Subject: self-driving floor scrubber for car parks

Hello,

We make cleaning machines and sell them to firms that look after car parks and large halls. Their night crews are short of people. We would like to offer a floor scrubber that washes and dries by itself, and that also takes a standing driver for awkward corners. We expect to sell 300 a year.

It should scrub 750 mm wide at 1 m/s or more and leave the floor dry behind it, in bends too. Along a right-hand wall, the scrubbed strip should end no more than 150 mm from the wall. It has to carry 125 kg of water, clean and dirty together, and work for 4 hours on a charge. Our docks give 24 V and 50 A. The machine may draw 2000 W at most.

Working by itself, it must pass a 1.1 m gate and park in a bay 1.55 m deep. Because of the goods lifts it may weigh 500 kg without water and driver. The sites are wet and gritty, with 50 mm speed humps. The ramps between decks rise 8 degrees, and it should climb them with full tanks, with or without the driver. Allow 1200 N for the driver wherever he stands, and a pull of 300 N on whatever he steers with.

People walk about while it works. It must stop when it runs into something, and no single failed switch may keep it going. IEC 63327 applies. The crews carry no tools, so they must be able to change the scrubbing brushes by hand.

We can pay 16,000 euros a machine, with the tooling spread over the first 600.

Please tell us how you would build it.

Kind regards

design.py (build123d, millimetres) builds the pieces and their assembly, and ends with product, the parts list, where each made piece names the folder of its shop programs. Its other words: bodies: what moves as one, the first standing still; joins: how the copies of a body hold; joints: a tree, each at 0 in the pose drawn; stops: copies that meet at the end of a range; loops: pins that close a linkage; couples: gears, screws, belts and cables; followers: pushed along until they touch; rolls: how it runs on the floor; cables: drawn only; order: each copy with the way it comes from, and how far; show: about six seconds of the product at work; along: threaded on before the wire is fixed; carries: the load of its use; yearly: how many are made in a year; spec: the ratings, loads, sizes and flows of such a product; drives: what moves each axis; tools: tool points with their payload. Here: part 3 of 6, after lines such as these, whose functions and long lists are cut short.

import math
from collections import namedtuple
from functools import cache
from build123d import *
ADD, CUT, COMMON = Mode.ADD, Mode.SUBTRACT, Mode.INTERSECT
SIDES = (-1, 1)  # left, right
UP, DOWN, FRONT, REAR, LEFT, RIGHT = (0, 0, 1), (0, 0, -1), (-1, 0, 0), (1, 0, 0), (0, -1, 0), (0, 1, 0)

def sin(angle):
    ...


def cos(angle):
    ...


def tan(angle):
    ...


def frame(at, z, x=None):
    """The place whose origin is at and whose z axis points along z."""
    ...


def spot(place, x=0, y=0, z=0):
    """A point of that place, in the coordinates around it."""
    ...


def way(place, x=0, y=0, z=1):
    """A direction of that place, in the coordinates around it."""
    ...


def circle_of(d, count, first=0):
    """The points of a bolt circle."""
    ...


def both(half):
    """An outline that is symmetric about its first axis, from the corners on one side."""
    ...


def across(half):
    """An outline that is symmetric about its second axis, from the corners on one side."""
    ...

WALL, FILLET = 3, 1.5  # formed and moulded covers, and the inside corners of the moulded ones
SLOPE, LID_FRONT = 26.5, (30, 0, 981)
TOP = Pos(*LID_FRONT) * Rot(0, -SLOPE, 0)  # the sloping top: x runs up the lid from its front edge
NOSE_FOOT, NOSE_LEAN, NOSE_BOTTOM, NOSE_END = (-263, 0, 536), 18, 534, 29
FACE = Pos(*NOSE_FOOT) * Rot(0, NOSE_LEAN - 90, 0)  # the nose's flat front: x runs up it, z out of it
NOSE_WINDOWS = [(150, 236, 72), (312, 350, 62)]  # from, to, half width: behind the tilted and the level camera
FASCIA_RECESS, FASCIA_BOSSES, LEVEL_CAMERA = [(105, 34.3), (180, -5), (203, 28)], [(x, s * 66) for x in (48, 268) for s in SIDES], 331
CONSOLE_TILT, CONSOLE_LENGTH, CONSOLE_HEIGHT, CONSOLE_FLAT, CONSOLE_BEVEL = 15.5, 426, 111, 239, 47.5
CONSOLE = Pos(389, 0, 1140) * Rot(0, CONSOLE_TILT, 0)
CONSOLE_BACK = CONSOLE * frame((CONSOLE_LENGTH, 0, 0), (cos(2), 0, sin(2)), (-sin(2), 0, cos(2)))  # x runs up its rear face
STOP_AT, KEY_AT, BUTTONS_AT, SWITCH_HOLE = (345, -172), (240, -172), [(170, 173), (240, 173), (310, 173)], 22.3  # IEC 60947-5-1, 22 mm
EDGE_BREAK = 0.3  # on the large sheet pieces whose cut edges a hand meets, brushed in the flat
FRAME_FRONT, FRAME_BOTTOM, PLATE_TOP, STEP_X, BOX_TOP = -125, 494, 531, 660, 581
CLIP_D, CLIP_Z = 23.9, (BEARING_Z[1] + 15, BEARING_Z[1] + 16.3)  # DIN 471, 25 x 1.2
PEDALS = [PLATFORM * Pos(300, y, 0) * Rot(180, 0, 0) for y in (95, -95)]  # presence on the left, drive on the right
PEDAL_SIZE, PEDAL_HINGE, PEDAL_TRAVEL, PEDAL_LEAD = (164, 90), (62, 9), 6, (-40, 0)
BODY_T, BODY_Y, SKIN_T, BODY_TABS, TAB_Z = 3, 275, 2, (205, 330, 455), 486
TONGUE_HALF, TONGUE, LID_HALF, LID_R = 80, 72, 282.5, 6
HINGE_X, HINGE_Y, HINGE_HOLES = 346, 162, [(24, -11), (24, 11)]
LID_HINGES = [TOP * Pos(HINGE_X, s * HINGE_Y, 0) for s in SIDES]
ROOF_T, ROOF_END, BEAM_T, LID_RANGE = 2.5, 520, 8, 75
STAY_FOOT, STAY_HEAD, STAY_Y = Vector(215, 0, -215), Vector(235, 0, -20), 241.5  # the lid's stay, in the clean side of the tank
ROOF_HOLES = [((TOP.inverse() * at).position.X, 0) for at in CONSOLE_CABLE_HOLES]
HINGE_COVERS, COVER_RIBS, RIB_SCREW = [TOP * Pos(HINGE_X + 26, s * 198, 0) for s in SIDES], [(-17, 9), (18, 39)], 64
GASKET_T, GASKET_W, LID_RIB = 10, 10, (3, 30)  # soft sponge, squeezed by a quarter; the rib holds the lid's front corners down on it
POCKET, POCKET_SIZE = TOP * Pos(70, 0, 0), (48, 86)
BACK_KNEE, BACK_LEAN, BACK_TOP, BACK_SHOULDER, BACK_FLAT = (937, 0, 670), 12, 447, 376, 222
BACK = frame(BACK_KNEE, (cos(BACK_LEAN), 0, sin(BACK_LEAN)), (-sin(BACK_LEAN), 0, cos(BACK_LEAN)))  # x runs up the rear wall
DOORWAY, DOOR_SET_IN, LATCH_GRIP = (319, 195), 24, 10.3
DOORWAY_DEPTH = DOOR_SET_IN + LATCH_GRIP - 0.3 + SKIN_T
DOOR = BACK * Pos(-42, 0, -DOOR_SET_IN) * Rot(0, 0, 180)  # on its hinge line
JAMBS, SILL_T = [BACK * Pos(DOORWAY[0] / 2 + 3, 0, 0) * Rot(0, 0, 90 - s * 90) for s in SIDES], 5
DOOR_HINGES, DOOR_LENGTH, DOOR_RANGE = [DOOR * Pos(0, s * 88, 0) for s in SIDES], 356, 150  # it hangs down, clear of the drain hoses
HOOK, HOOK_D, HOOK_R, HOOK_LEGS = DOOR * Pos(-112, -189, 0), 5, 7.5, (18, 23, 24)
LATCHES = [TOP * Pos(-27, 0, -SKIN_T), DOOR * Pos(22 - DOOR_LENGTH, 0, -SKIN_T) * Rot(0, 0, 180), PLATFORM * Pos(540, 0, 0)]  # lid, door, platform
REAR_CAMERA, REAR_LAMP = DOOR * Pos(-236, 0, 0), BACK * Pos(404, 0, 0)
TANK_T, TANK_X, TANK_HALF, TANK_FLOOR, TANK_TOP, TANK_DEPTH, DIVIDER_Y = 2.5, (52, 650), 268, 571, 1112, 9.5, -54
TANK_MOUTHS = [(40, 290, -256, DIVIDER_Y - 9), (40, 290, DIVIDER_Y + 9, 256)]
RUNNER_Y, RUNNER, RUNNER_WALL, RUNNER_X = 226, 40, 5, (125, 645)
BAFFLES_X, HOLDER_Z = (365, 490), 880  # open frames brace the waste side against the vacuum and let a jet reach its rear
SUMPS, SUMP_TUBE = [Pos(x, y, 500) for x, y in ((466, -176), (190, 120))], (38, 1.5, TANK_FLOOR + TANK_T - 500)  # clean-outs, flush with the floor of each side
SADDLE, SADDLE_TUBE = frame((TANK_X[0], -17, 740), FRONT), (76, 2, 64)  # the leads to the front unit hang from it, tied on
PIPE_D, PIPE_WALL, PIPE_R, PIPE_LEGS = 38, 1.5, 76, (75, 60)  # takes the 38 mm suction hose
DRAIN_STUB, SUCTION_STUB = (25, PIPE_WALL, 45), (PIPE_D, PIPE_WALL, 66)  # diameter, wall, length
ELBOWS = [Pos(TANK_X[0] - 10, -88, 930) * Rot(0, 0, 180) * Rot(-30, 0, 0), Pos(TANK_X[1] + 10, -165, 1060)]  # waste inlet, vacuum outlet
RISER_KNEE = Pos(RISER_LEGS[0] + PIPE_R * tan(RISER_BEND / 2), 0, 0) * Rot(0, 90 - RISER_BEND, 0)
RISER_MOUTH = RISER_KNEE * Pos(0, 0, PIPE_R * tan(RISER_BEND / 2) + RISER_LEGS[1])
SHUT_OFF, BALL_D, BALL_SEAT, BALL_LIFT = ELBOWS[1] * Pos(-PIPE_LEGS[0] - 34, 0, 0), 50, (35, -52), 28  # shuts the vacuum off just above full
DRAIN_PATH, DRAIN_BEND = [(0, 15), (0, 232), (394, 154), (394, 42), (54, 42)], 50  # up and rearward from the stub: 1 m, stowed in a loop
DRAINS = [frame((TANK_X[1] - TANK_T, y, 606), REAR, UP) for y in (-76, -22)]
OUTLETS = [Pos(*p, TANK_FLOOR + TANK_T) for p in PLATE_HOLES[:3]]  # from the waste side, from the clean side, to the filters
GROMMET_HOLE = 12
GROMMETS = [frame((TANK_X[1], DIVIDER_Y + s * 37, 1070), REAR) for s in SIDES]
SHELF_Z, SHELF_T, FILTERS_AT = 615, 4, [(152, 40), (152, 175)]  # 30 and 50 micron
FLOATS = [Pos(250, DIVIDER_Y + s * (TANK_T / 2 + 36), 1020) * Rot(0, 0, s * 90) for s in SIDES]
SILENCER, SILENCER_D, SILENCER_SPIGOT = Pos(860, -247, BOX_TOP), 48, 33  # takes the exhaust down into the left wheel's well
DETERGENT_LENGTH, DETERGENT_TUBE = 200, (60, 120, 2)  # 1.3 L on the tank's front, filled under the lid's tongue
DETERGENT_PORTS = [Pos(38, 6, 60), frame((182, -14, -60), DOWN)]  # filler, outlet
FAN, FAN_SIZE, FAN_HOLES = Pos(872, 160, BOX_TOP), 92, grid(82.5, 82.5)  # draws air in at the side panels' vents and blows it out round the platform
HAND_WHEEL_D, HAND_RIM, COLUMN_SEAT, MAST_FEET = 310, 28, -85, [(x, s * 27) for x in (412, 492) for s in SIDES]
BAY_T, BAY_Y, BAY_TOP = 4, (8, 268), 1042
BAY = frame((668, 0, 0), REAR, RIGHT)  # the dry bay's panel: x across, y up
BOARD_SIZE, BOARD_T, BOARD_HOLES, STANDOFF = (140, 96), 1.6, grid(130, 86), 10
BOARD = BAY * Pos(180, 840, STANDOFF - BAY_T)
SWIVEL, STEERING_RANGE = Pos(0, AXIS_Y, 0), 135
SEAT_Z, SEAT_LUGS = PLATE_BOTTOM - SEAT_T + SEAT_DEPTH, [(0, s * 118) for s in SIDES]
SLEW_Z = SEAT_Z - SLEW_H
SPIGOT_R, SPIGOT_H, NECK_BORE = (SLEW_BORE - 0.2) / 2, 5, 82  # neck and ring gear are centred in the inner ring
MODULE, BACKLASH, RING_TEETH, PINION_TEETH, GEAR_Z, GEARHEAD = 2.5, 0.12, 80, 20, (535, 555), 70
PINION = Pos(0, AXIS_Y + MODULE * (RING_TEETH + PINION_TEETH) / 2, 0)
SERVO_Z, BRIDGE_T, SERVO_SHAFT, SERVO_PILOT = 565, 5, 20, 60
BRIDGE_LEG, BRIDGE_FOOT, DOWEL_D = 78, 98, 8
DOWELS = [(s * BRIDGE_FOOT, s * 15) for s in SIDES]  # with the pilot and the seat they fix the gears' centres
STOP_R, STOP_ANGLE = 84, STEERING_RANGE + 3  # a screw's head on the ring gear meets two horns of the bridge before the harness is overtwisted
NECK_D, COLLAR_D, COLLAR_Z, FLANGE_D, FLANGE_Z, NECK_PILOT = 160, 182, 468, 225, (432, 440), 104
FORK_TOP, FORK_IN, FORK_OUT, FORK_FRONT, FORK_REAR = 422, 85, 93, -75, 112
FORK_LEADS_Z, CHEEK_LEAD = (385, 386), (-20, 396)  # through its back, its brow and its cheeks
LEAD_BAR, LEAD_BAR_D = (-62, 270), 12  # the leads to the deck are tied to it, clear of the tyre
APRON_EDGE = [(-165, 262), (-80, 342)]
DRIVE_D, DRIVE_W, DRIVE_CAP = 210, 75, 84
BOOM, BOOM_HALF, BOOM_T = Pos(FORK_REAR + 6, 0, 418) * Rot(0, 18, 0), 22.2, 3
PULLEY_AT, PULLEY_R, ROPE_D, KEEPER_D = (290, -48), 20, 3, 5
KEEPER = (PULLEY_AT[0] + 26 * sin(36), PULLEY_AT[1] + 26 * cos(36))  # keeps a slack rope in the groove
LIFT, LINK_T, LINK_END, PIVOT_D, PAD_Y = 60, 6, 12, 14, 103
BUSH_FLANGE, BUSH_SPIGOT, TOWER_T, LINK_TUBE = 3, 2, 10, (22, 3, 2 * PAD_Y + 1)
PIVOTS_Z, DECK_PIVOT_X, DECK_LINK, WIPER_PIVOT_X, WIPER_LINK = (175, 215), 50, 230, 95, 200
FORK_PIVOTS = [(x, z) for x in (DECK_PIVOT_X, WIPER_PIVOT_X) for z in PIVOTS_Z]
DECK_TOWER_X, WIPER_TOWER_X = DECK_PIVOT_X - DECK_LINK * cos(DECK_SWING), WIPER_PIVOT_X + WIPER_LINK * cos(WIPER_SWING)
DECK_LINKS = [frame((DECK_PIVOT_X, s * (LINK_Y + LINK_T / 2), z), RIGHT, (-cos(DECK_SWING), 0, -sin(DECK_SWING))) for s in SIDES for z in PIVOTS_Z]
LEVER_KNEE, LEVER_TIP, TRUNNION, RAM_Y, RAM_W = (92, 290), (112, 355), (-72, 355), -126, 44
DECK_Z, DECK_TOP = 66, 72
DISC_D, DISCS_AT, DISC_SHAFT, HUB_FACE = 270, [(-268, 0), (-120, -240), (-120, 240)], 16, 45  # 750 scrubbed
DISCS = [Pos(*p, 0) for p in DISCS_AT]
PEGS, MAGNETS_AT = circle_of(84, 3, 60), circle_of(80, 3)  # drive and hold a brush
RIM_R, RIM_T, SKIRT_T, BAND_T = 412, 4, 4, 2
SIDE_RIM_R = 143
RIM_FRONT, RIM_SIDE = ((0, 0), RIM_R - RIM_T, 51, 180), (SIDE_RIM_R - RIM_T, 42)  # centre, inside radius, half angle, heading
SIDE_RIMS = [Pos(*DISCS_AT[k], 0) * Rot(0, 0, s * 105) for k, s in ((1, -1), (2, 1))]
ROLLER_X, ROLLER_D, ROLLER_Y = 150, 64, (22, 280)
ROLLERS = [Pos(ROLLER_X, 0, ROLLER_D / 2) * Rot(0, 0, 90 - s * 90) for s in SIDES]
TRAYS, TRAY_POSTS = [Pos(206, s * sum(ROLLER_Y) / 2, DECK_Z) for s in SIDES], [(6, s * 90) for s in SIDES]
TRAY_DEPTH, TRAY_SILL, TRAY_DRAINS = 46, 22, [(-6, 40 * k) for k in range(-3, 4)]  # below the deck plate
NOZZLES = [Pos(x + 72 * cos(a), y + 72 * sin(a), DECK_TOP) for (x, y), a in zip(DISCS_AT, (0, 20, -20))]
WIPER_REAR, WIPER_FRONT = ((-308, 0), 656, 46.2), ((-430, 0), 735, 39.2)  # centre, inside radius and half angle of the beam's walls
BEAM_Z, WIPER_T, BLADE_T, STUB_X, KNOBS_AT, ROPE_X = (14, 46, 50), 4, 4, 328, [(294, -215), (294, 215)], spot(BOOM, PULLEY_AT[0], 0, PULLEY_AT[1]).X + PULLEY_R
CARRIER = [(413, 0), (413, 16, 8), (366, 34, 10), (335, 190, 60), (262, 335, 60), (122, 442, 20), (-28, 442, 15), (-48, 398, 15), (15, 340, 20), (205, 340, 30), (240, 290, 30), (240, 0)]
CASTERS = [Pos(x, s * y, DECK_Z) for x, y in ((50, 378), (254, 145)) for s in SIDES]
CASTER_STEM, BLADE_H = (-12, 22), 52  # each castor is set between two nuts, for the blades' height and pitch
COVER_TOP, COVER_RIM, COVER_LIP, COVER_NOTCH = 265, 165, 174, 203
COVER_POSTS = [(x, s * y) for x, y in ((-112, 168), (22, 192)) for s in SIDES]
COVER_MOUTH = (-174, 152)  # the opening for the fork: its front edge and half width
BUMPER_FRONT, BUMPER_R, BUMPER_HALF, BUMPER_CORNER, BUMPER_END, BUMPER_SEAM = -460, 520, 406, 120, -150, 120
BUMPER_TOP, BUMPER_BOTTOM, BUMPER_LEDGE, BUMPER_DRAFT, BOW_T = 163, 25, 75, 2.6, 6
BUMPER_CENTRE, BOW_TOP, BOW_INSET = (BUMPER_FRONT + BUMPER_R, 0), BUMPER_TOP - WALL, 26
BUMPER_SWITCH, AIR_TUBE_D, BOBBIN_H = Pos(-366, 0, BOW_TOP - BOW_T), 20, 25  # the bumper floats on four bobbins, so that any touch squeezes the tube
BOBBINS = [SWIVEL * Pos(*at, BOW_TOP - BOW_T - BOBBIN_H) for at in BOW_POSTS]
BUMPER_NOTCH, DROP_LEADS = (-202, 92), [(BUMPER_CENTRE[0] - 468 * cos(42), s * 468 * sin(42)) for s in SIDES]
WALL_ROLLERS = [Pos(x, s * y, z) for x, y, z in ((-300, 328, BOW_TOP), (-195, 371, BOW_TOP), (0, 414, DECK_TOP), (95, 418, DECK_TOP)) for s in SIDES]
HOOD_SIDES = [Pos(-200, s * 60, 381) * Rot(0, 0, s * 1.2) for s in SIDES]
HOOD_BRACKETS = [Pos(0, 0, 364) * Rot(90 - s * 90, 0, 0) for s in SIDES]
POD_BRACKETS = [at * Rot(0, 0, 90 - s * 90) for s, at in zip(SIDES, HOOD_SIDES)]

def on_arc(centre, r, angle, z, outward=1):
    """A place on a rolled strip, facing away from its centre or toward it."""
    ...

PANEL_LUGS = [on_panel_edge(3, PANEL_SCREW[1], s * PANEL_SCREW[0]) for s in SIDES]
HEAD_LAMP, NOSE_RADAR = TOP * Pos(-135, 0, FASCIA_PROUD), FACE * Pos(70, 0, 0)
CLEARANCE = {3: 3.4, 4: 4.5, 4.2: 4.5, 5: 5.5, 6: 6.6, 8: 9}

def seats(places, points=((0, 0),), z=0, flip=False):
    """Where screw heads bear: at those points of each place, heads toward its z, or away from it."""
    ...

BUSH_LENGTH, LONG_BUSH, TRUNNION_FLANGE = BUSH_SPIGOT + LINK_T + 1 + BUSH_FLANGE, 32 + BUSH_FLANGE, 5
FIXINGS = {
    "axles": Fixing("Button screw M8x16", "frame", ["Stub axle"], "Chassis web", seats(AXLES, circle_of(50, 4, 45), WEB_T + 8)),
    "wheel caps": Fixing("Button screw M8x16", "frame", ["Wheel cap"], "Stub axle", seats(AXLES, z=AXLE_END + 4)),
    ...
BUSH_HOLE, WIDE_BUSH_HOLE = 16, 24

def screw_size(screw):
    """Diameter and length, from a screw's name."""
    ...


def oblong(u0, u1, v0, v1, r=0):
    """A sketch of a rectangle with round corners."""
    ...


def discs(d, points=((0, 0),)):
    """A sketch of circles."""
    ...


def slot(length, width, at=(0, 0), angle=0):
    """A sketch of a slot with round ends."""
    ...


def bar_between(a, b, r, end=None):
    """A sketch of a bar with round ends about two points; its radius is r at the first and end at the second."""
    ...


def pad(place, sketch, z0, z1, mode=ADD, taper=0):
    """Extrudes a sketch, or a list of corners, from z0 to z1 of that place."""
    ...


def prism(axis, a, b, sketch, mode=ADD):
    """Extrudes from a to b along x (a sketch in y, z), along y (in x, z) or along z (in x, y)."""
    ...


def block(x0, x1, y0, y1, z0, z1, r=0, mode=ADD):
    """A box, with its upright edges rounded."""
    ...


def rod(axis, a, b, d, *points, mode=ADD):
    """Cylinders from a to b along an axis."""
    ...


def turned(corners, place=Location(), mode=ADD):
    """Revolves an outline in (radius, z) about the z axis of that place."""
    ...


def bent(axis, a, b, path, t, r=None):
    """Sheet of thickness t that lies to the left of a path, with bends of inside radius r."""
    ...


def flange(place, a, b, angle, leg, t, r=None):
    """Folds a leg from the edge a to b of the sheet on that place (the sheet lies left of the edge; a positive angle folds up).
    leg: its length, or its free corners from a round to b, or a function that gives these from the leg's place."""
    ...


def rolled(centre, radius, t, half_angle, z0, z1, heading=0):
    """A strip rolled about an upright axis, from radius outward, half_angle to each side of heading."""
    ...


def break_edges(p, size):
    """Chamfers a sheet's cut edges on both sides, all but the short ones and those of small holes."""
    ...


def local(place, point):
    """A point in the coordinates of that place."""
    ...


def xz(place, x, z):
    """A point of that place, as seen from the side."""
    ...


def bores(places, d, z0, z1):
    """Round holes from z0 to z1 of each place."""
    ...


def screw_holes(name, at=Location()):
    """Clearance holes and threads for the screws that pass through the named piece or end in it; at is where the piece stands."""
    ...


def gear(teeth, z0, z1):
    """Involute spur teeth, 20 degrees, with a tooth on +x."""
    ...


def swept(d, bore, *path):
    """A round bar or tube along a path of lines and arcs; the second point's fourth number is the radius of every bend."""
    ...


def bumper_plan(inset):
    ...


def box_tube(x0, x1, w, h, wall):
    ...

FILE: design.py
def make_rear_wall(broken=EDGE_BREAK):
    sheet, (top, half), ahead = BACK * Pos(0, 0, -SKIN_T), DOORWAY, way(CONSOLE, -1, 0, 0)
    rim = [(BACK_SHOULDER - 2, -BODY_Y), (BACK_TOP, -BACK_FLAT), (BACK_TOP, BACK_FLAT), (BACK_SHOULDER - 2, BODY_Y)]

    def hood(a, b):
        """A flange from the edge a to b that runs forward to the console."""
        u = (Vector(b) - Vector(a)).normalized()
        a, b, out = Vector(a) + u * 3, Vector(b) - u * 3, way(sheet, u.Y, -u.X, 0)
        angle = math.degrees(math.atan2(ahead.dot(way(sheet)), ahead.dot(out)))

        def corners(tip):
            ends = [spot(tip, x, 0, SKIN_T) for x in ((a - b).length, 0)]
            return [tuple(local(tip, e + ahead * (local(CONSOLE, e).X - CONSOLE_LENGTH - 0.5)))[:2] for e in ends]
        flange(sheet, tuple(a), tuple(b), angle, corners, SKIN_T)

    with BuildPart() as p:
        pad(sheet, [(0, -BODY_Y), *rim, (0, BODY_Y), *both([(0, half), (top, half, 15), (top, half - 16), (top + 2 * SKIN_T, half - 16)])], 0, SKIN_T)
        for a, b in zip(rim, rim[1:]):
            hood(a, b)
        for a, b in (((0, BODY_Y), (0, half)), ((0, -half), (0, -BODY_Y))):
            flange(sheet, a, b, -BACK_LEAN, BACK_KNEE[2] - BOX_TOP - 2, SKIN_T)
        flange(sheet, (top + 2 * SKIN_T, half - 18), (top + 2 * SKIN_T, 18 - half), -90, DOORWAY_DEPTH - 2 * SKIN_T, SKIN_T)
        bores([REAR_LAMP], SWITCH_HOLE, -5, 1)
        break_edges(p, broken)
    return p.part


def make_door_jamb():
    (top, half), stop = DOORWAY, -DOOR_SET_IN - SKIN_T - 0.2
    with BuildPart() as p:  # the door shuts on its flange
        bent("x", -top / 2 - 1, top / 2 + 1, [(half, -SKIN_T), (half, stop), (half - 15, stop)], SKIN_T)
    return p.part


def make_panel_lug():
    with BuildPart() as p:
        prism("z", -WALL - 6.4, -WALL - 0.4, [(-10.85, -12), (5.5, -12, 4), (5.5, 12, 4), (-10.85, 12)])
        screw_holes("Panel lug", PANEL_LUGS[0])
    return p.part


def make_console_bar():
    with BuildPart() as p:  # ties the body's sides together behind the grab handles
        prism("z", -WALL - 4.4, -WALL - 0.4, both([(101, 0), (101, 233, 6), (36, 292, 6), (2, 293, 4), (2, BODY_Y), (-25, BODY_Y), (-25, 258, 4), (30, 258, 10), (80, 218, 10), (80, 0)]))
        screw_holes("Console bar", CONSOLE_BACK)
    return p.part

def make_door_sill(broken=EDGE_BREAK):
    with BuildPart() as p:
        block(6, 39, -BODY_Y, BODY_Y, -SILL_T, 0)
        screw_holes("Door sill", DOOR)
        break_edges(p, broken)
    return p.part


def hinge_notches(places):
    for at in places:
        pad(at, oblong(-7, 10, -22, 22, 1), -5, 1, CUT)


def make_rear_door(broken=EDGE_BREAK):
    with BuildPart() as p:
        prism("z", -SKIN_T, 0, both([(4, 0), (4, DOORWAY[1] - 3, 3), (-DOOR_LENGTH, DOORWAY[1] - 3, 14), (-DOOR_LENGTH, 0)]))
        hinge_notches([DOOR.inverse() * at for at in DOOR_HINGES])
        bores([DOOR.inverse() * LATCHES[1]], SWITCH_HOLE, 0, SKIN_T)
        bores([DOOR.inverse() * REAR_CAMERA], 12.5, -SKIN_T, 0)
        screw_holes("Rear door", DOOR)
        break_edges(p, broken)
    return p.part


def make_door_hook():
    out, over, up = HOOK_LEGS
    with BuildPart() as p:
        swept(HOOK_D, 0, (0, 0, 0), (0, 0, out, HOOK_R), (0, over, out), (-up, over, out))
    return p.part


def make_hinge_beam():
    x0, x1, x2 = HINGE_X + 8, HINGE_X + 44, MAST_FEET[-1][0] + 10
    with BuildPart() as p:  # its tongue carries the mast
        prism("z", -ROOF_T - BEAM_T, -ROOF_T, both([(x0, 0), (x0, BODY_Y - 3, 2), (x1, BODY_Y - 3, 2), (x1, 170, 60), (x2, 42, 10), (x2, 0)]))
        rod("z", -20, 0, 30, *ROOF_HOLES, mode=CUT)
        for key, d in (("hinge covers", 4), ("cover ribs", CLEARANCE[4])):
            bores([TOP.inverse() * at for at in FIXINGS[key].seats], d, 0, -20)
        screw_holes("Hinge beam", TOP)
    return p.part


def make_roof_ledge():
    with BuildPart() as p:
        block(-18, 18, 28, BODY_Y - HINGE_COVERS[1].position.Y, -ROOF_T - BEAM_T - 10, -ROOF_T - BEAM_T)
        screw_holes("Roof ledge", HINGE_COVERS[1])
    return p.part


def make_stay_lug():
    with BuildPart() as p:
        prism("y", STAY_Y, STAY_Y + 10, [(STAY_HEAD.X + x, *c) for x, *c in across([(18, -SKIN_T), (12, STAY_HEAD.Z - 12, 10)])])
        screw_holes("Stay lug", TOP)
    return p.part


def make_roof(broken=EDGE_BREAK):
    sheet, edge, x0, x1 = Pos(0, 0, -ROOF_T), LID_HALF - LID_R - SKIN_T, HINGE_X + 6, 408
    with BuildPart() as p:
        pad(sheet, both([(x0, 0), (x0, edge), (x1 + 4, edge), (ROOF_END, BACK_FLAT, 10), (ROOF_END, 0)]), 0, ROOF_T)
        flange(sheet, (x0, -edge), (x1, -edge), -90, 7, ROOF_T, LID_R + SKIN_T - ROOF_T)
        flange(sheet, (x1, edge), (x0, edge), -90, 7, ROOF_T, LID_R + SKIN_T - ROOF_T)
        rod("z", -5, 0, 30, *ROOF_HOLES, mode=CUT)
        screw_holes("Roof", TOP)
        break_edges(p, broken)
    return p.part


def make_lid(broken=EDGE_BREAK):
    sheet, edge, end = Pos(0, 0, -SKIN_T), LID_HALF - LID_R - SKIN_T, HINGE_X + 4
    with BuildPart() as p:
        pad(sheet, both([(-TONGUE, 0), (-TONGUE, TONGUE_HALF, 5), (1, TONGUE_HALF, 2), (1, edge), (end, edge), (end, 0)]), 0, SKIN_T)
        lip = end - 1
        flange(sheet, (1, -edge), (end, -edge), -90, [(lip - 8, 10), (0, 10)], SKIN_T, LID_R)
        flange(sheet, (end, edge), (1, edge), -90, [(lip, 10), (8, 10)], SKIN_T, LID_R)
        hinge_notches([TOP.inverse() * at for at in LID_HINGES])
        pad(TOP.inverse() * POCKET, oblong(-POCKET_SIZE[0] / 2, POCKET_SIZE[0] / 2, -POCKET_SIZE[1] / 2, POCKET_SIZE[1] / 2, 4), -5, 1, CUT)
        bores([TOP.inverse() * LATCHES[0]], SWITCH_HOLE, 0, SKIN_T)
        break_edges(p, broken)
    return p.part


def make_lid_rib():
    t, depth = LID_RIB
    with BuildPart() as p:  # it steps forward round the latch's keeper, and the cam passes through it
        bent("z", -SKIN_T - depth, -SKIN_T, [(6, -266), (6, -79), (-7, -46), (-7, 46), (6, 79), (6, 266)], t)
        prism("x", -12, -5, slot(74, 6, (0, -SKIN_T - LATCH_GRIP - 1.5)), CUT)
    return p.part


def make_lid_gasket():
    (x0, x1, half, _), reach = TANK_MOUTHS[0], GASKET_W + 2
    with BuildPart() as p:
        block(x0 - reach, x1 + reach, half - reach, reach - half, -SKIN_T - GASKET_T, -SKIN_T, 22)
        for x0, x1, y0, y1 in TANK_MOUTHS:
            block(x0 - 2, x1 + 2, y0 - 2, y1 + 2, -20, 0, 12, CUT)
    return p.part


def make_nose_bracket():
    foot = NOSE_BOTTOM + 4
    with BuildPart() as p:
        bent("y", -84, 84, [xz(FACE, 356, -WALL), xz(FACE, (foot - NOSE_FOOT[2] + WALL * sin(NOSE_LEAN)) / cos(NOSE_LEAN), -WALL), (FRAME_FRONT - 3, foot), (FRAME_FRONT - 3, FRAME_BOTTOM + 3)], 3)
        pad(FACE, oblong(NOSE_WINDOWS[0][0], NOSE_WINDOWS[0][1], -NOSE_WINDOWS[0][2], NOSE_WINDOWS[0][2], 8), -10, 0, CUT)
        pad(FACE, oblong(LEVEL_CAMERA - 16, LEVEL_CAMERA + 16, -47, 47, 4), -10, 0, CUT)
        bores([NOSE_RADAR], 14, -10, 0)
        screw_holes("Nose bracket")
    return p.part


def make_bay_panel():
    y0, y1 = BAY_Y
    sheet, foot = Pos(0, 0, -BAY_T), BOX_TOP + 2 * BAY_T
    with BuildPart() as p:
        pad(sheet, [(y0, foot), (y1, foot), (y1, BAY_TOP - 2 * BAY_T), (y0, BAY_TOP - 2 * BAY_T)], 0, BAY_T)
        flange(sheet, (y0, foot), (y1, foot), 90, 28, BAY_T)
        flange(sheet, (y1, BAY_TOP - 2 * BAY_T), (y0, BAY_TOP - 2 * BAY_T), 90, 40, BAY_T)
        bores(seats(BAY.inverse() * BOARD, BOARD_HOLES), 4.2, -10, 0)
        screw_holes("Bay panel", BAY)
    return p.part


def make_io_board():
    with BuildPart() as p:
        block(-BOARD_SIZE[0] / 2, BOARD_SIZE[0] / 2, -BOARD_SIZE[1] / 2, BOARD_SIZE[1] / 2, 0, BOARD_T)
        rod("z", 0, BOARD_T, 3.2, *BOARD_HOLES, mode=CUT)
    return p.part


# ---------------------------------------------------------------- tank
def under_top(x):
    """The height of the underside of the tank's sloping top."""
    return LID_FRONT[2] + (x - LID_FRONT[0]) * tan(SLOPE) - (TANK_DEPTH + TANK_T) / cos(SLOPE)


def tank_outline(inset):
    x0, x1, top = TANK_X[0] + inset, TANK_X[1] - inset, TANK_TOP - TANK_T
    knee = x0 + (top - under_top(x0)) / tan(SLOPE)
    return [(x0, under_top(x0)), (x0, TANK_FLOOR + inset, 2 * TANK_T), (x1, TANK_FLOOR + inset, 2 * TANK_T), (x1, top), (knee, top, 2 * TANK_T)]


def make_tank_shell():
    with BuildPart() as p:
        bent("y", TANK_T - TANK_HALF, TANK_HALF - TANK_T, [c[:2] for c in tank_outline(0)[:4]], TANK_T)
        bores([at * Rot(0, 90, 0) for at in ELBOWS], PIPE_D + 0.4, -20, 0)
        bores(DRAINS, 25.4, -1, 5)
        bores(OUTLETS, 22.4, -5, 1)
        bores(SUMPS, SUMP_TUBE[0] + 0.4, 0, 100)
        bores(GROMMETS, GROMMET_HOLE, -5, 1)
    return p.part


def make_tank_side():
    with BuildPart() as p:
        prism("y", 0, TANK_T, tank_outline(0))
    return p.part


def make_tank_divider():
    with BuildPart() as p:
        prism("y", -TANK_T / 2, TANK_T / 2, tank_outline(TANK_T))
    return p.part


def make_tank_baffle():
    y0, y1 = TANK_T - TANK_HALF, DIVIDER_Y - TANK_T / 2
    with BuildPart() as p:
        prism("x", 0, TANK_T, oblong(y0, y1, TANK_FLOOR + 30, 1050))
        for z0, z1 in ((500, 880), (915, 1200)):
            prism("x", 0, TANK_T, oblong(y0 + 28, y1 - 28, z0, z1, 20), CUT)
    return p.part


def make_hose_holder():
    x, seats_y = DRAINS[0].position.X + DRAIN_PATH[-1][1], [at.position.Y for at in DRAINS]
    y0, y1 = seats_y[0] - 21, seats_y[1] + 21
    with BuildPart() as p:
        prism("z", HOLDER_Z, HOLDER_Z + 3, [(TANK_X[1], y0), (x + 14, y0, 3), (x + 14, y1, 3), (TANK_X[1], y1)])
        for y in seats_y:
            rod("z", HOLDER_Z, HOLDER_Z + 3, 32.4, (x, y), mode=CUT)
            block(x, x + 30, y - 14, y + 14, HOLDER_Z, HOLDER_Z + 3, mode=CUT)
    return p.part


def make_tank_top():
    knee = (TANK_TOP - LID_FRONT[2] + TANK_DEPTH * cos(SLOPE)) / sin(SLOPE)
    with BuildPart() as p:
        bent("y", -271, 271, [(TANK_X[1], TANK_TOP), xz(TOP, knee, -TANK_DEPTH), xz(TOP, -2, -TANK_DEPTH)], TANK_T)
        for x0, x1, y0, y1 in TANK_MOUTHS:
            pad(TOP, oblong(x0, x1, y0, y1, 10), -20, 0, CUT)
        rod("z", TANK_TOP - 5, TANK_TOP, 7, (400, 100), mode=CUT)  # vents the clean side
        for s in SIDES:
            pad(TOP, oblong(-20, 12, *sorted((s * 35, s * 300)), 5), -20, 0, CUT)  # leaves a keeper for the lid's latch
    return p.part


def make_tank_runner():
    with BuildPart() as p:
        box_tube(*RUNNER_X, RUNNER, RUNNER, RUNNER_WALL)
        screw_holes("Tank runner", Pos(0, RUNNER_Y, PLATE_TOP + RUNNER / 2))
    return p.part


def make_filter_shelf():
    with BuildPart() as p:
        bent("y", -25, 240, [(236, TANK_FLOOR + TANK_T), (236, SHELF_Z), (TANK_X[0] + TANK_T, SHELF_Z)], SHELF_T)
        screw_holes("Filter shelf")
    return p.part


def make_float_bracket():
    with BuildPart() as p:
        bent("y", -25, 25, [(18, 0), (-36, 0), (-36, -35)], 3)
        rod("z", -5, 1, 24, mode=CUT)
        screw_holes("Float bracket", FLOATS[0])
    return p.part


def make_elbow():
    with BuildPart() as p:
        swept(PIPE_D, PIPE_D - 2 * PIPE_WALL, (-PIPE_LEGS[0], 0, 0), (PIPE_R, 0, 0, PIPE_R), (PIPE_R, 0, -PIPE_R - PIPE_LEGS[1]))
    return p.part


def make_riser():
    with BuildPart() as p:
        swept(PIPE_D, PIPE_D - 2 * PIPE_WALL, (0, 0, 0), (*RISER_KNEE.position, PIPE_R), tuple(RISER_MOUTH.position))
    return p.part


def stud(d, length, name, at):
    """Round bar, tapped at its top."""
    with BuildPart() as p:
        rod("z", -length, 0, d)
        screw_holes(name, at)
    return p.part


def make_stay_boss():
    return stud(20, TANK_HALF - TANK_T - STAY_Y, "Stay boss", FIXINGS["stay foot"].seats[0] * Pos(0, 0, -BUSH_LENGTH))


def tube(d, wall, length):
    with BuildPart() as p:
        rod("z", 0, length, d)
        rod("z", 0, length, d - 2 * wall, mode=CUT)
    return p.part


def make_drain_stub():
    return tube(*DRAIN_STUB)


def make_suction_stub():
    return tube(*SUCTION_STUB)


def make_sump_tube():
    return tube(*SUMP_TUBE)


def make_saddle():
    return tube(*SADDLE_TUBE)


def make_outlet_socket():
    with BuildPart() as p:  # M12 x 1.5 right through, for a strainer and a push-in fitting
        turned([(6, 12), (13.5, 12), (14, 11.5), (14, 0), (11, 0), (11, -13.5), (10.5, -14), (6, -14)])
    return p.part


def make_detergent_tube():
    with BuildPart() as p:
        box_tube(0, DETERGENT_LENGTH, *DETERGENT_TUBE)
        bores(DETERGENT_PORTS[:1], 25, -5, 1)
        bores(DETERGENT_PORTS[1:], GROMMET_HOLE, -5, 1)
    return p.part


def make_detergent_end():
    w, h, wall = DETERGENT_TUBE
    with BuildPart() as p:
        prism("x", 0, wall, oblong(-w / 2, w / 2, -h / 2, h / 2, 2 * wall))
    return p.part


# ---------------------------------------------------------------- steering
def make_neck():
    z0, z1 = FLANGE_Z
    bore, top = NECK_BORE / 2, SLEW_Z + SPIGOT_H
    with BuildPart() as p:
        turned([(bore, z0 - 5, 5), (NECK_PILOT / 2 - 0.8, z0 - 5), (NECK_PILOT / 2 - 0.2, z0 - 4.4), (NECK_PILOT / 2 - 0.2, z0), (FLANGE_D / 2, z0), (FLANGE_D / 2, z1), (NECK_D / 2, z1), (NECK_D / 2, COLLAR_Z), (COLLAR_D / 2, COLLAR_Z),
                (COLLAR_D / 2, SLEW_Z - 7), (COLLAR_D / 2 - 1, SLEW_Z - 6), (67, SLEW_Z - 6), (67, SLEW_Z), (SPIGOT_R, SLEW_Z), (SPIGOT_R, top - 0.6), (SPIGOT_R - 0.6, top), (bore, top, 1)])
        screw_holes("Neck", SWIVEL)
    return p.part


def make_ring_gear():
    low = SEAT_Z - SPIGOT_H
    with BuildPart() as p:
        gear(RING_TEETH, *GEAR_Z)
        rod("z", *GEAR_Z, 134, mode=CUT)
        turned([(NECK_BORE / 2, low, 1), (SPIGOT_R - 0.6, low), (SPIGOT_R, low + 0.6), (SPIGOT_R, SEAT_Z), (67, SEAT_Z), (67, GEAR_Z[1]), (NECK_BORE / 2, GEAR_Z[1], 6)])
        screw_holes("Ring gear", SWIVEL)
    return p.part


def make_pinion():
    with BuildPart() as p:  # DIN 6885 key 6 x 6
        gear(PINION_TEETH, GEAR_Z[0] - 2, GEAR_Z[1] + 2)
        rod("z", 0, 600, SERVO_SHAFT, mode=CUT)
        block(0, SERVO_SHAFT / 2 + 2.8, -3, 3, 0, 600, mode=CUT)
    return p.part


def make_shaft_washer():
    with BuildPart() as p:
        rod("z", -3, 0, 28)
        rod("z", -3, 0, CLEARANCE[6], mode=CUT)
    return p.part


def stop_horn(side):
    """The corners of a horn on the bridge: its outer flank lies where the stop screw's head ends its swing."""
    head = PINION.inverse() * SWIVEL * Rot(0, 0, side * STOP_ANGLE) * Pos(side * HEADS["Cap screw"][8][0] / 2, -STOP_R, 0)
    root, tip = (spot(head, 0, y) for y in (-20, 9))
    return [(root.X, root.Y), (tip.X, tip.Y, 3), (2 * tip.X - root.X, root.Y)]


def make_servo_bridge():
    foot, toe = PLATE_TOP + BRIDGE_T, BRIDGE_FOOT + 12
    with BuildPart() as p:
        bent("y", -46, 46, [(toe, foot), (BRIDGE_LEG, foot), (BRIDGE_LEG, SERVO_Z), (-BRIDGE_LEG, SERVO_Z), (-BRIDGE_LEG, foot), (-toe, foot)], BRIDGE_T, BRIDGE_T)
        for s in SIDES:
            prism("z", SERVO_Z - BRIDGE_T, SERVO_Z, stop_horn(s))
        rod("z", SERVO_Z - 10, SERVO_Z, SERVO_PILOT, mode=CUT)
        rod("z", PLATE_TOP, foot, DOWEL_D, *DOWELS, mode=CUT)
        screw_holes("Servo bridge", PINION)
    return p.part


# ---------------------------------------------------------------- fork
def make_fork_crown():
    with BuildPart() as p:
        rod("z", FORK_TOP, FLANGE_Z[0], FLANGE_D - 1)
        block(0, FORK_REAR + 6, -FORK_OUT, FORK_OUT, FORK_TOP, FLANGE_Z[0], 6)
        rod("z", FORK_TOP, FLANGE_Z[0], NECK_PILOT, mode=CUT)
        screw_holes("Fork crown", SWIVEL)
    return p.part


def make_fork_cheek():
    with BuildPart() as p:
        prism("y", 0, FORK_OUT - FORK_IN, [(FORK_FRONT, FORK_TOP), (FORK_FRONT, 347), *APRON_EDGE[::-1], (-150, 246, 8), (-72, 190, 20), (-72, 60, 12),
                                            (72, 60, 12), (72, 140, 10), (FORK_REAR, 155, 10), (FORK_REAR, FORK_TOP)])
        prism("y", 0, 10, slot(200, DRIVE_CAP + 1, (0, DRIVE_D / 2 - 100 + (DRIVE_CAP + 1) / 2), 90), CUT)
        rod("y", 0, 10, WIDE_BUSH_HOLE, CHEEK_LEAD, mode=CUT)
        rod("y", 0, 10, CLEARANCE[8], *FORK_PIVOTS, mode=CUT)  # behind the tips of the pivots' screws
        screw_holes("Fork cheek", SWIVEL * Pos(0, FORK_IN, 0))
    return p.part


def make_fork_back():
    with BuildPart() as p:
        prism("x", FORK_REAR, FORK_REAR + 6, oblong(-FORK_OUT, FORK_OUT, 305, FORK_TOP))
        rod("x", FORK_REAR, FORK_REAR + 6, BUSH_HOLE, (0, FORK_LEADS_Z[0]), mode=CUT)
    return p.part


def make_fork_brow():
    with BuildPart() as p:
        prism("x", FORK_FRONT - 4, FORK_FRONT, oblong(-FORK_OUT, FORK_OUT, 350, FORK_TOP))
        rod("x", FORK_FRONT - 4, FORK_FRONT, BUSH_HOLE, (0, FORK_LEADS_Z[1]), mode=CUT)
        screw_holes("Fork brow", SWIVEL)
    return p.part


def make_lead_bar():
    with BuildPart() as p:
        rod("y", -FORK_IN, FORK_IN, LEAD_BAR_D)
    return p.part


def make_hood_bracket():
    tip, root = (spot(HOOD_SIDES[1], x, -WALL) for x in (-24, FORK_FRONT - 4 - HOOD_SIDES[1].position.X))
    with BuildPart() as p:
        bent("z", -11, 11, [(FORK_FRONT - 4, 8), (FORK_FRONT - 4, root.Y), (tip.X, tip.Y)], 4)
        screw_holes("Hood bracket", SWIVEL * HOOD_BRACKETS[1])
    return p.part


def make_fork_apron():
    (x0, z0), (x1, z1) = APRON_EDGE
    sheet, length = frame((x0, 0, z0), (z0 - z1, 0, x1 - x0)), math.hypot(x1 - x0, z1 - z0)
    with BuildPart() as p:
        pad(sheet, both([(length - 3, 0), (length - 3, FORK_OUT, 4), (60, FORK_OUT + 6), (0, 134, 3), (0, 78), (52, 50, 45), (52, 0)]), 0, 4)
    return p.part


def make_fork_flare():
    with BuildPart() as p:
        bent("x", -80, 80, [(COVER_MOUTH[1] - 8, 255), (FORK_OUT + 1.8, 290)], 3)
    return p.part


def make_pivot_pad():
    t = PAD_Y - FORK_OUT
    with BuildPart() as p:  # the bushes' seats are bored after welding
        prism("y", 0, t, oblong(DECK_PIVOT_X - 16, FORK_REAR - 2, PIVOTS_Z[0] - 11, PIVOTS_Z[1] + 11, 6))
        rod("y", t - BUSH_SPIGOT, t, PIVOT_D, *FORK_PIVOTS, mode=CUT)
        screw_holes("Pivot pad", SWIVEL * Pos(0, FORK_OUT, 0))
    return p.part


def make_actuator_ear():
    with BuildPart() as p:
        prism("y", -PAD_Y, -FORK_OUT, oblong(TRUNNION[0] - 16, TRUNNION[0] + 45, TRUNNION[1] - 8 - 6, TRUNNION[1] + 22, 6))
        screw_holes("Actuator ear", SWIVEL)
    return p.part


def make_boom():
    x, z = PULLEY_AT
    web, r = Pos(0, 0, -BOOM_T), BOOM_HALF - BOOM_T
    length, drop = x + 26, 2 * BOOM_T
    leg = [(55 * tan(18) + 0.5, 55 - drop), (x - 45, 55 - drop, 10), (x - 28, 60 - drop, 10), (length, 60 - drop, 12)]
    start = drop * tan(18)
    with BuildPart() as p:
        pad(web, oblong(start, length, -r, r), 0, BOOM_T)
        flange(web, (start, -r), (length, -r), -90, [(length - u, *c) for u, *c in leg], BOOM_T)
        flange(web, (length, r), (start, r), -90, [(u - start, *c) for u, *c in leg[::-1]], BOOM_T)
        rod("y", -50, 50, KEEPER_D, KEEPER, mode=CUT)
        screw_holes("Boom", SWIVEL * BOOM)
    return p.part


def make_pulley():
    half = BOOM_HALF - 0.5
    with BuildPart() as p:
        turned([(4.15, -half), (9, -half), (9, -5), (PULLEY_R + 2, -5), (PULLEY_R + 2, -2), (PULLEY_R - ROPE_D / 2, -2), (PULLEY_R - ROPE_D / 2, 2), (PULLEY_R + 2, 2), (PULLEY_R + 2, 5), (9, 5), (9, half), (4.15, half)])
    return p.part


def make_bumper_bow():
    with BuildPart() as p:
        prism("z", BOW_TOP - BOW_T, BOW_TOP, bumper_plan(BOW_INSET))
        rod("z", BOW_TOP - BOW_T, BOW_TOP, 20, *(tuple(at.position)[:2] for at in WALL_ROLLERS[:4]))
        prism("z", 0, BOW_TOP, bumper_plan(110), CUT)
        block(-200, 0, 110 - BUMPER_HALF, BUMPER_HALF - 110, 0, BOW_TOP, mode=CUT)
        block(BUMPER_FRONT, BUMPER_END - 8, -500, 500, 0, BOW_TOP, mode=COMMON)
        screw_holes("Bumper bow", SWIVEL)
    return p.part


def make_bow_post():
    with BuildPart() as p:  # tapped for the bobbin's stud
        rod("z", DECK_TOP + BOBBIN_H + BOW_T - BOW_TOP, 0, 20)
        rod("z", -14, 0, 6, mode=CUT)
    return p.part


def make_cover_post():
    return stud(16, COVER_TOP - WALL - DECK_TOP, "Cover post", SWIVEL * Pos(*COVER_POSTS[0], COVER_TOP - WALL))


def make_pod_bracket():
    with BuildPart() as p:
        bent("x", -26, 26, [(76, 0), (0, 0), (0, -34)], 3)
        screw_holes("Pod bracket", SWIVEL * POD_BRACKETS[1])
    return p.part


# ---------------------------------------------------------------- deck and squeegee
def link(length):
    with BuildPart() as p:
        prism("z", -LINK_T / 2, LINK_T / 2, slot(length + 2 * LINK_END, 2 * LINK_END, (length / 2, 0)))
        rod("z", -LINK_T, LINK_T, PIVOT_D, (0, 0), (length, 0), mode=CUT)
    return p.part


def make_deck_link():
    return link(DECK_LINK)


def make_squeegee_link():
    return link(WIPER_LINK)


def make_lift_lever():
    at = DECK_LINKS[1]
    knee, tip = (tuple(local(at, (x, at.position.Y, z)))[:2] for x, z in (LEVER_KNEE, LEVER_TIP))
    with BuildPart() as p:
        for arm in (((0, 0), (DECK_LINK, 0), 20, LINK_END), ((0, 0), knee, 20, 15), (knee, tip, 15, LINK_END)):
            prism("z", -LINK_T / 2, LINK_T / 2, bar_between(*arm))
        rod("z", -LINK_T, LINK_T, PIVOT_D, (0, 0), (DECK_LINK, 0), mode=CUT)
        screw_holes("Lift lever", SWIVEL * at)
    return p.part


def make_link_tube():
    return tube(*LINK_TUBE)  # makes the lower links one frame, so that the deck rises level


def make_link_tower():
    top = PIVOTS_Z[1] - LIFT / 2 + LINK_END
    with BuildPart() as p:  # the bushes' seats are bored after welding
        prism("y", 0, TOWER_T, [(-28, DECK_TOP), (28, DECK_TOP), (LINK_END + 1, top, 10), (-LINK_END - 1, top, 10)])
        rod("y", TOWER_T - BUSH_SPIGOT, TOWER_T, PIVOT_D, *((0, z - LIFT / 2) for z in PIVOTS_Z), mode=CUT)
        screw_holes("Link tower", SWIVEL * Pos(DECK_TOWER_X, PAD_Y - TOWER_T, 0))
    return p.part


def make_deck_plate(broken=EDGE_BREAK):
    with BuildPart() as p:
        rod("z", DECK_Z, DECK_TOP, 2 * RIM_R)
        prism("z", DECK_Z, DECK_TOP, both([(-500, 0), (-500, 500), (DISCS_AT[2][0] * 2, DISCS_AT[2][1] * 2), (0, 0)]), COMMON)
        prism("z", DECK_Z, DECK_TOP, bumper_plan(BOW_INSET) & oblong(BUMPER_FRONT, BUMPER_NOTCH[0], -500, 500))  # backs the bumper's air tube
        rod("z", 0, 100, GROMMET_HOLE, *DROP_LEADS, mode=CUT)
        rod("z", DECK_Z, DECK_TOP, 2 * (RIM_R - math.hypot(*DISCS_AT[1])), *DISCS_AT[1:])
        fillet([p.edges().filter_by(Axis.Z).sort_by_distance((BUMPER_NOTCH[0], s * math.sqrt(RIM_R ** 2 - BUMPER_NOTCH[0] ** 2), DECK_Z))[0] for s in SIDES], 3)
        block(-140, 228, -ROLLER_Y[1] - 30, ROLLER_Y[1] + 30, DECK_Z, DECK_TOP, 22)
        block(-116, 116, -128, 128, 0, 100, 20, CUT)
        for s in SIDES:
            block(ROLLER_X - 29, ROLLER_X + 29, *sorted((s * (ROLLER_Y[1] + 2), s * 400)), 0, 100, 3, CUT)
        rod("z", 0, 100, 50.3, *DISCS_AT, mode=CUT)
        bores(NOZZLES, 10, -10, 1)
        bores(seats(TRAYS, TRAY_POSTS), CLEARANCE[4], 0, 10)
        screw_holes("Deck plate", SWIVEL)
        break_edges(p, broken)
    return p.part


def strip(name, centre, r, t, half_angle, z0, z1, heading=0, at=Location(), slits=(), slit=(0, 0), broken=0):
    """A rolled strip with its screw holes, and slits of a width and height in its lower edge."""
    with BuildPart() as p:
        rolled(centre, r, t, half_angle, z0, z1, heading)
        if slits:
            add([on_arc(centre, r, heading + a, z0) * Pos(-1, -slit[0] / 2, -2) * Solid.make_box(slit[1] + 1, slit[0], t + 4) for a in slits], mode=CUT)
        break_edges(p, broken)
        screw_holes(name, SWIVEL * at)
    return p.part


def make_front_rim(broken=EDGE_BREAK):
    return strip("Front rim", RIM_FRONT[0], RIM_FRONT[1], RIM_T, RIM_FRONT[2], 38, DECK_Z, RIM_FRONT[3], broken=broken)


def make_side_rim():
    return strip("Side rim", (0, 0), RIM_SIDE[0], RIM_T, RIM_SIDE[1], 38, DECK_Z, at=SIDE_RIMS[0])


def make_front_skirt():
    return strip("Front skirt", RIM_FRONT[0], RIM_R, SKIRT_T, RIM_FRONT[2], 0, DECK_Z - 1, RIM_FRONT[3], slits=[3.5 * k + 1.75 for k in range(-13, 13)], slit=(5, 30))


def make_side_skirt():
    return strip("Side skirt", (0, 0), SIDE_RIM_R, SKIRT_T, RIM_SIDE[1], 0, DECK_Z - 1, at=SIDE_RIMS[0], slits=[6 * k + 3 for k in range(-6, 6)], slit=(3, 30))


def make_front_skirt_band(broken=EDGE_BREAK):
    return strip("Front skirt band", RIM_FRONT[0], RIM_R + SKIRT_T, BAND_T, RIM_FRONT[2] - 0.5, 40, DECK_Z - 2, RIM_FRONT[3], broken=broken)

def make_side_skirt_band():
    return strip("Side skirt band", (0, 0), SIDE_RIM_R + SKIRT_T, BAND_T, RIM_SIDE[1] - 1, 40, DECK_Z - 2, at=SIDE_RIMS[0])


def make_brush_hub():
    with BuildPart() as p:  # DIN 6885 key 5 x 5
        turned([(DISC_SHAFT / 2, HUB_FACE - 9), (24, HUB_FACE - 9), (25, HUB_FACE - 8), (25, HUB_FACE), (52, HUB_FACE), (52, HUB_FACE + 10), (20, HUB_FACE + 10), (20, DECK_Z - 4), (19, DECK_Z - 3), (DISC_SHAFT / 2, DECK_Z - 3)])
        block(0, DISC_SHAFT / 2 + 2.3, -2.5, 2.5, 0, 100, mode=CUT)
        rod("z", 0, 100, 12.1, *MAGNETS_AT, mode=CUT)
        screw_holes("Brush hub", SWIVEL * DISCS[0])
    return p.part


def make_roller_hanger():
    with BuildPart() as p:
        block(-20, 20, -10, 10, -12, DECK_Z - ROLLER_D / 2)
        rod("y", -10, 10, 10, mode=CUT)
        screw_holes("Roller hanger", SWIVEL * ROLLERS[1])
    return p.part


def tray_room():
    """The tray's hollow, and the mouth that the roller throws into."""
    half = (ROLLER_Y[1] - ROLLER_Y[0]) / 2
    with BuildPart() as p:
        pad(Location(), oblong(-18, 18, 2 - half, half - 2, 2), 0, 2 - TRAY_DEPTH, taper=1)
        pad(Location(), oblong(-60, 0, 6 - half, half - 6), 0, -TRAY_SILL, taper=3)
    return p.part


def make_debris_tray():
    half, low = (ROLLER_Y[1] - ROLLER_Y[0]) / 2, -TRAY_DEPTH
    with BuildPart() as p:
        pad(Location(), oblong(-20, 20, -half, half, 4), 0, low, taper=1)
        add(tray_room(), mode=CUT)
        rod("z", low, low + 2, 3, *TRAY_DRAINS, mode=CUT)
        for at in TRAY_POSTS:
            turned([(2.5, 0), (4.6, 0), (5.2, low + 1), (6.1, low), (4, low), (3.3, -16), (2.42, -14)], Pos(*at, 0))
            turned([(0, low + 3), (3.9, low + 3), (4, low), (0, low)], Pos(*at, 0), CUT)
    return p.part


def make_squeegee_carrier(broken=EDGE_BREAK):
    with BuildPart() as p:
        prism("z", DECK_Z, DECK_TOP, both(CARRIER))
        rod("z", 0, 100, 50, (STUB_X, 0), mode=CUT)
        rod("z", 0, 100, CLEARANCE[8], *KNOBS_AT, (ROPE_X, 0), *(tuple(at.position)[:2] for at in CASTERS), mode=CUT)
        screw_holes("Squeegee carrier", SWIVEL)
        break_edges(p, broken)
    return p.part


def make_beam_top():
    (rear, r1, a1), (ahead, r0, a0) = WIPER_REAR, WIPER_FRONT
    with BuildPart() as p:
        rod("z", BEAM_Z[1], BEAM_Z[2], 2 * (r1 + WIPER_T), rear)
        rod("z", BEAM_Z[1], BEAM_Z[2], 2 * r0, ahead, mode=CUT)
        prism("z", 0, 100, both([(rear[0], 0), (rear[0] + 900 * cos(a1), 900 * sin(a1)), (500, 900 * sin(a1)), (500, 0)]), COMMON)
        rod("z", 0, 100, PIPE_D + 0.4, (STUB_X, 0), mode=CUT)
    return p.part


def make_beam_rear_wall():
    return strip("Beam rear wall", WIPER_REAR[0], WIPER_REAR[1], WIPER_T, WIPER_REAR[2], *BEAM_Z[:2])


def make_beam_front_wall():
    return strip("Beam front wall", WIPER_FRONT[0], WIPER_FRONT[1], WIPER_T, WIPER_FRONT[2], *BEAM_Z[:2])


def make_rear_blade():
    return strip("Rear blade", WIPER_REAR[0], WIPER_REAR[1] + WIPER_T, BLADE_T, WIPER_REAR[2] + 0.2, 0, BLADE_H)


def make_front_blade():
    return strip("Front blade", WIPER_FRONT[0], WIPER_FRONT[1] - BLADE_T, BLADE_T, WIPER_FRONT[2], 0, BLADE_H, slits=[8 * k + 4 for k in range(-4, 4)], slit=(6, 9))


def make_rear_band(broken=EDGE_BREAK):
    return strip("Rear band", WIPER_REAR[0], WIPER_REAR[1] + WIPER_T + BLADE_T, BAND_T, WIPER_REAR[2] - 0.5, 18, BEAM_Z[2], broken=broken)


def make_front_band(broken=EDGE_BREAK):
    return strip("Front band", WIPER_FRONT[0], WIPER_FRONT[1] - BLADE_T - BAND_T, BAND_T, WIPER_FRONT[2] - 0.5, 18, BEAM_Z[2], broken=broken)


def make_beam_post():
    with BuildPart() as p:
        turned([(4, 0), (12.5, 0), (12.5, DECK_Z - BEAM_Z[2] - 0.5), (12, DECK_Z - BEAM_Z[2]), (4, DECK_Z - BEAM_Z[2])])
    return p.part


# ---------------------------------------------------------------- bought parts
HEADS = {"Cap screw": {3: (5.5, 3), 4: (7, 4), 5: (8.5, 5), 6: (10, 6), 8: (13, 8)}, "Button screw": {3: (5.7, 1.65), 4: (7.6, 2.2), 5: (9.5, 2.75), 6: (10.5, 3.3), 8: (14, 4.4)}, "Tapping screw": {4.2: (8, 3.4)}}


def make_screw(screw):
    kind, (d, length) = screw.rpartition(" ")[0], screw_size(screw)
    head, high = HEADS[kind][d]
    tip = [(0.4, -length), (d / 2, 3.3 - length)] if kind == "Tapping screw" else [(d / 2 - 0.5, -length), (d / 2, 0.5 - length)]
    crown = [(head / 2, high - 0.5), (head / 2 - 0.5, high)] if kind == "Cap screw" else [(head / 2, high * 0.35), (head * 0.38, high * 0.75), (head * 0.22, high)]
    with BuildPart() as p:
        turned([(0, -length), *tip, (d / 2, 0), (head / 2, 0), *crown, (0, high)])
        prism("z", high * 0.45, high, circle_of(d * (0.9 if kind == "Cap screw" else 0.7), 6), CUT)
    return p.part


def ring(bore, d, z0, z1):
    with BuildPart() as p:
        turned([(bore / 2, z0), (d / 2, z0), (d / 2, z1), (bore / 2, z1)])
    return p.part


def make_bearing_inner():
    return ring(25, 33.6, 0, 15)


def make_bearing_outer():
    return ring(34, 52, 0, 15)


def make_standoff():
    return ring(3, 4.2, 0, STANDOFF)


def dowel(d, length):
    with BuildPart() as p:
        turned([(0, 0), (0.4 * d, 0), (d / 2, d / 10), (d / 2, length - d / 10), (0.4 * d, length), (0, length)])
    return p.part


def make_roller_pin():
    return dowel(10, 90)


def make_bridge_dowel():
    return dowel(DOWEL_D, 12)


def make_rope_keeper():
    return dowel(KEEPER_D, 50)


def make_wall_roller():
    with BuildPart() as p:
        turned([(PIVOT_D / 2, 0.2), (10, 0.2), (10, 9.6), (38, 9.6, 10), (38, 31.6, 10), (PIVOT_D / 2, 31.6)])
    return p.part


def make_lock_nut():
    with BuildPart() as p:
        prism("z", 0, 6.8, circle_of(15, 6))
        turned([(0, 6.8), (6.1, 6.8), (5.2, 9.2), (0, 9.2)])
        rod("z", 0, 10, 8, mode=CUT)
    return p.part


def nut(d, corners):
    with BuildPart() as p:
        prism("z", 0, 4, circle_of(corners, 6))
        rod("z", 0, 4, d, mode=CUT)
    return p.part


def make_thin_nut():
    return nut(8, 15)


def make_switch_nut():
    return nut(12, 19.6)


def make_clinch_nut():
    with BuildPart() as p:
        turned([(2.5, -0.9), (3.2, -0.9), (3.2, 0), (4.35, 0), (4.35, 2), (2.5, 2)])
    return p.part


def make_tray_insert():
    return ring(4, 5, -8, 0)


def make_thumb_screw():
    with BuildPart() as p:
        turned([(0, -12), (1.6, -12), (2, -11.6), (2, 0), (4, 0), (4, 6), (8, 6), (8, 9.5, 0.6), (0, 9.5)])
    return p.part


def make_magnet():
    with BuildPart() as p:
        turned([(0, 0), (5.85, 0), (6, 0.2), (6, 4.8), (5.85, 5), (0, 5)])
    return p.part


def make_circlip():
    with BuildPart() as p:
        add(ring(CLIP_D, 31, CLIP_Z[0], CLIP_Z[0] + 1.2))
        block(0, 20, -1.5, 1.5, *CLIP_Z, mode=CUT)
    return p.part


def make_tube_fitting():
    with BuildPart() as p:
        turned([(3, -9), (6, -9), (6, 0), (8.5, 0), (8.5, 6), (7, 6), (7, 16), (4, 16), (4, 3), (3, 3)])
    return p.part


def make_hose_cuff():
    return ring(PIPE_D - 2, PIPE_D + 10, -28, 0)  # stretched by 5 %


def make_hose_clip():
    with BuildPart() as p:
        add(ring(31.6, 33, 24, 33))
        block(16, 24, -9, 9, 23, 34, 2)
    return p.part


def make_air_tube():
    inset, z, swing = BOW_INSET - AIR_TUBE_D / 2, (DECK_Z + DECK_TOP) / 2, BUMPER_R - BUMPER_CORNER
    half = math.degrees(math.asin((BUMPER_HALF - BUMPER_CORNER) / swing))
    corners = [((BUMPER_CENTRE[0] - swing * cos(half), s * swing * sin(half)), BUMPER_CORNER, start, 90 - half) for s, start in ((1, 90), (-1, 180 + half))]
    with BuildPart() as p:  # along the front and round both corners
        for centre, radius, start, angle in ((BUMPER_CENTRE, BUMPER_R, 180 - half, 2 * half), *corners):
            r = radius - inset
            with BuildSketch(Plane(Pos(*centre, 0) * Rot(0, 0, start) * Location(Plane.XZ))) as section:
                add([discs(AIR_TUBE_D, [(r, z)]), oblong(r - 25, r, DECK_TOP, DECK_TOP + 2)])
                add(discs(AIR_TUBE_D - 5, [(r, z)]), mode=CUT)
            revolve(section.sketch, Axis((*centre, 0), UP), angle)
    return p.part


def make_bobbin():
    with BuildPart() as p:
        turned([(0, -10), (2.5, -10), (3, -9.5), (3, 0), (10, 0), (10, 2), (8, BOBBIN_H / 2, 20), (10, BOBBIN_H - 2), (10, BOBBIN_H), (0, BOBBIN_H)])
        screw_holes("Bobbin", BOBBINS[0])
    return p.part


def make_tray_lip():
    half, sill = (ROLLER_Y[1] - ROLLER_Y[0]) / 2 - 8, -TRAY_SILL
    with BuildPart() as p:  # it grips the tray's sill and reaches down to the floor
        prism("y", -half, half, [(-16, sill + 2, 1), (-16, sill - 9), (-17.7, sill - 9), (-17.7, sill), (-19.4, sill), (-19.4, -TRAY_DEPTH - 2), (-28, 1 - DECK_Z), (-30, 2 - DECK_Z), (-21.6, -TRAY_DEPTH - 1), (-21.6, sill + 2, 1)])
    return p.part


def make_rope_nipple():
    with BuildPart() as p:
        rod("y", -15.5, 15.5, PIVOT_D - 0.1)
    return p.part


def make_fan():
    half = FAN_SIZE / 2
    with BuildPart() as p:
        block(-half, half, -half, half, 0, 25, 5)
        add(ring(40, FAN_SIZE - 4, 0, 25), mode=CUT)
        for angle in (0, 90):
            pad(Rot(0, 0, angle), oblong(1 - half, half - 1, -2, 2), 22, 25)
        add([ring(d, d + 3, 23, 25) for d in (52, 68)])
        screw_holes("Fan", FAN)
    return p.part


def make_silencer():
    r, bore = SILENCER_D / 2, PIPE_D / 2 - 2
    with BuildPart() as p:
        block(-46, 46, -27, 27, 0, 3, 10)
        turned([(0, -270), (r, -270, 3), (r, 0), (PIPE_D / 2, 0), (PIPE_D / 2, SILENCER_SPIGOT), (0, SILENCER_SPIGOT)])
        rod("z", -270, SILENCER_SPIGOT, 2 * bore, mode=CUT)
        screw_holes("Silencer", SILENCER)
    return p.part


BALL_Z = BALL_SEAT[1] - math.sqrt(BALL_D ** 2 - BALL_SEAT[0] ** 2) / 2 - BALL_LIFT


def make_float_cage():
    (bore, seat), floor = BALL_SEAT, BALL_Z - BALL_D / 2
    with BuildPart() as p:
        rod("z", floor - 3, 24, 60)
        rod("x", 0, 54, PIPE_D + 8)
        turned([(0, floor), (26, floor), (26, seat), (bore / 2, seat), (bore / 2, seat + 3), (27, seat + 3), (27, 21), (0, 21)], mode=CUT)
        rod("x", 0, 34, PIPE_D - 2 * PIPE_WALL, mode=CUT)
        rod("x", 34, 54, PIPE_D - 0.05, mode=CUT)
        for angle in (0, 60, 120):
            pad(Rot(0, 0, angle), oblong(-40, 40, -10, 10), floor + 4, seat - 4, CUT)
    return p.part


def make_float_ball():
    with BuildPart() as p:
        Sphere(BALL_D / 2)
    return p.part


def make_sump_plug():
    r = SUMP_TUBE[0] / 2 - SUMP_TUBE[1] + 0.3
    with BuildPart() as p:
        turned([(0, -5), (21, -5), (21, 0), (r, 0), (r, 20), (r - 2, 23), (0, 23)])
        block(-20, 20, -3, 3, -22, -5, 2.5)
    return p.part


def make_dosing_tee():
    with BuildPart() as p:
        rod("x", 26, 66, 14, (0, 16))
        rod("y", 0, 34, 10, (50, 16))
        rod("x", 26, 36, 9.95, (0, 16), mode=CUT)
    return p.part


def make_pedal_base():
    u, v = (size / 2 for size in PEDAL_SIZE)
    with BuildPart() as p:
        block(-u, u, -v, v, 0, 4, 6)
        for s in SIDES:
            prism("y", *sorted((s * 33, s * 43)), [(PEDAL_HINGE[0] + x, *c) for x, *c in across([(7, 4), (5, 14, 4)])])
        rod("y", -33, 33, 4, PEDAL_HINGE)
        screw_holes("Pedal base", PEDALS[0])
    return p.part
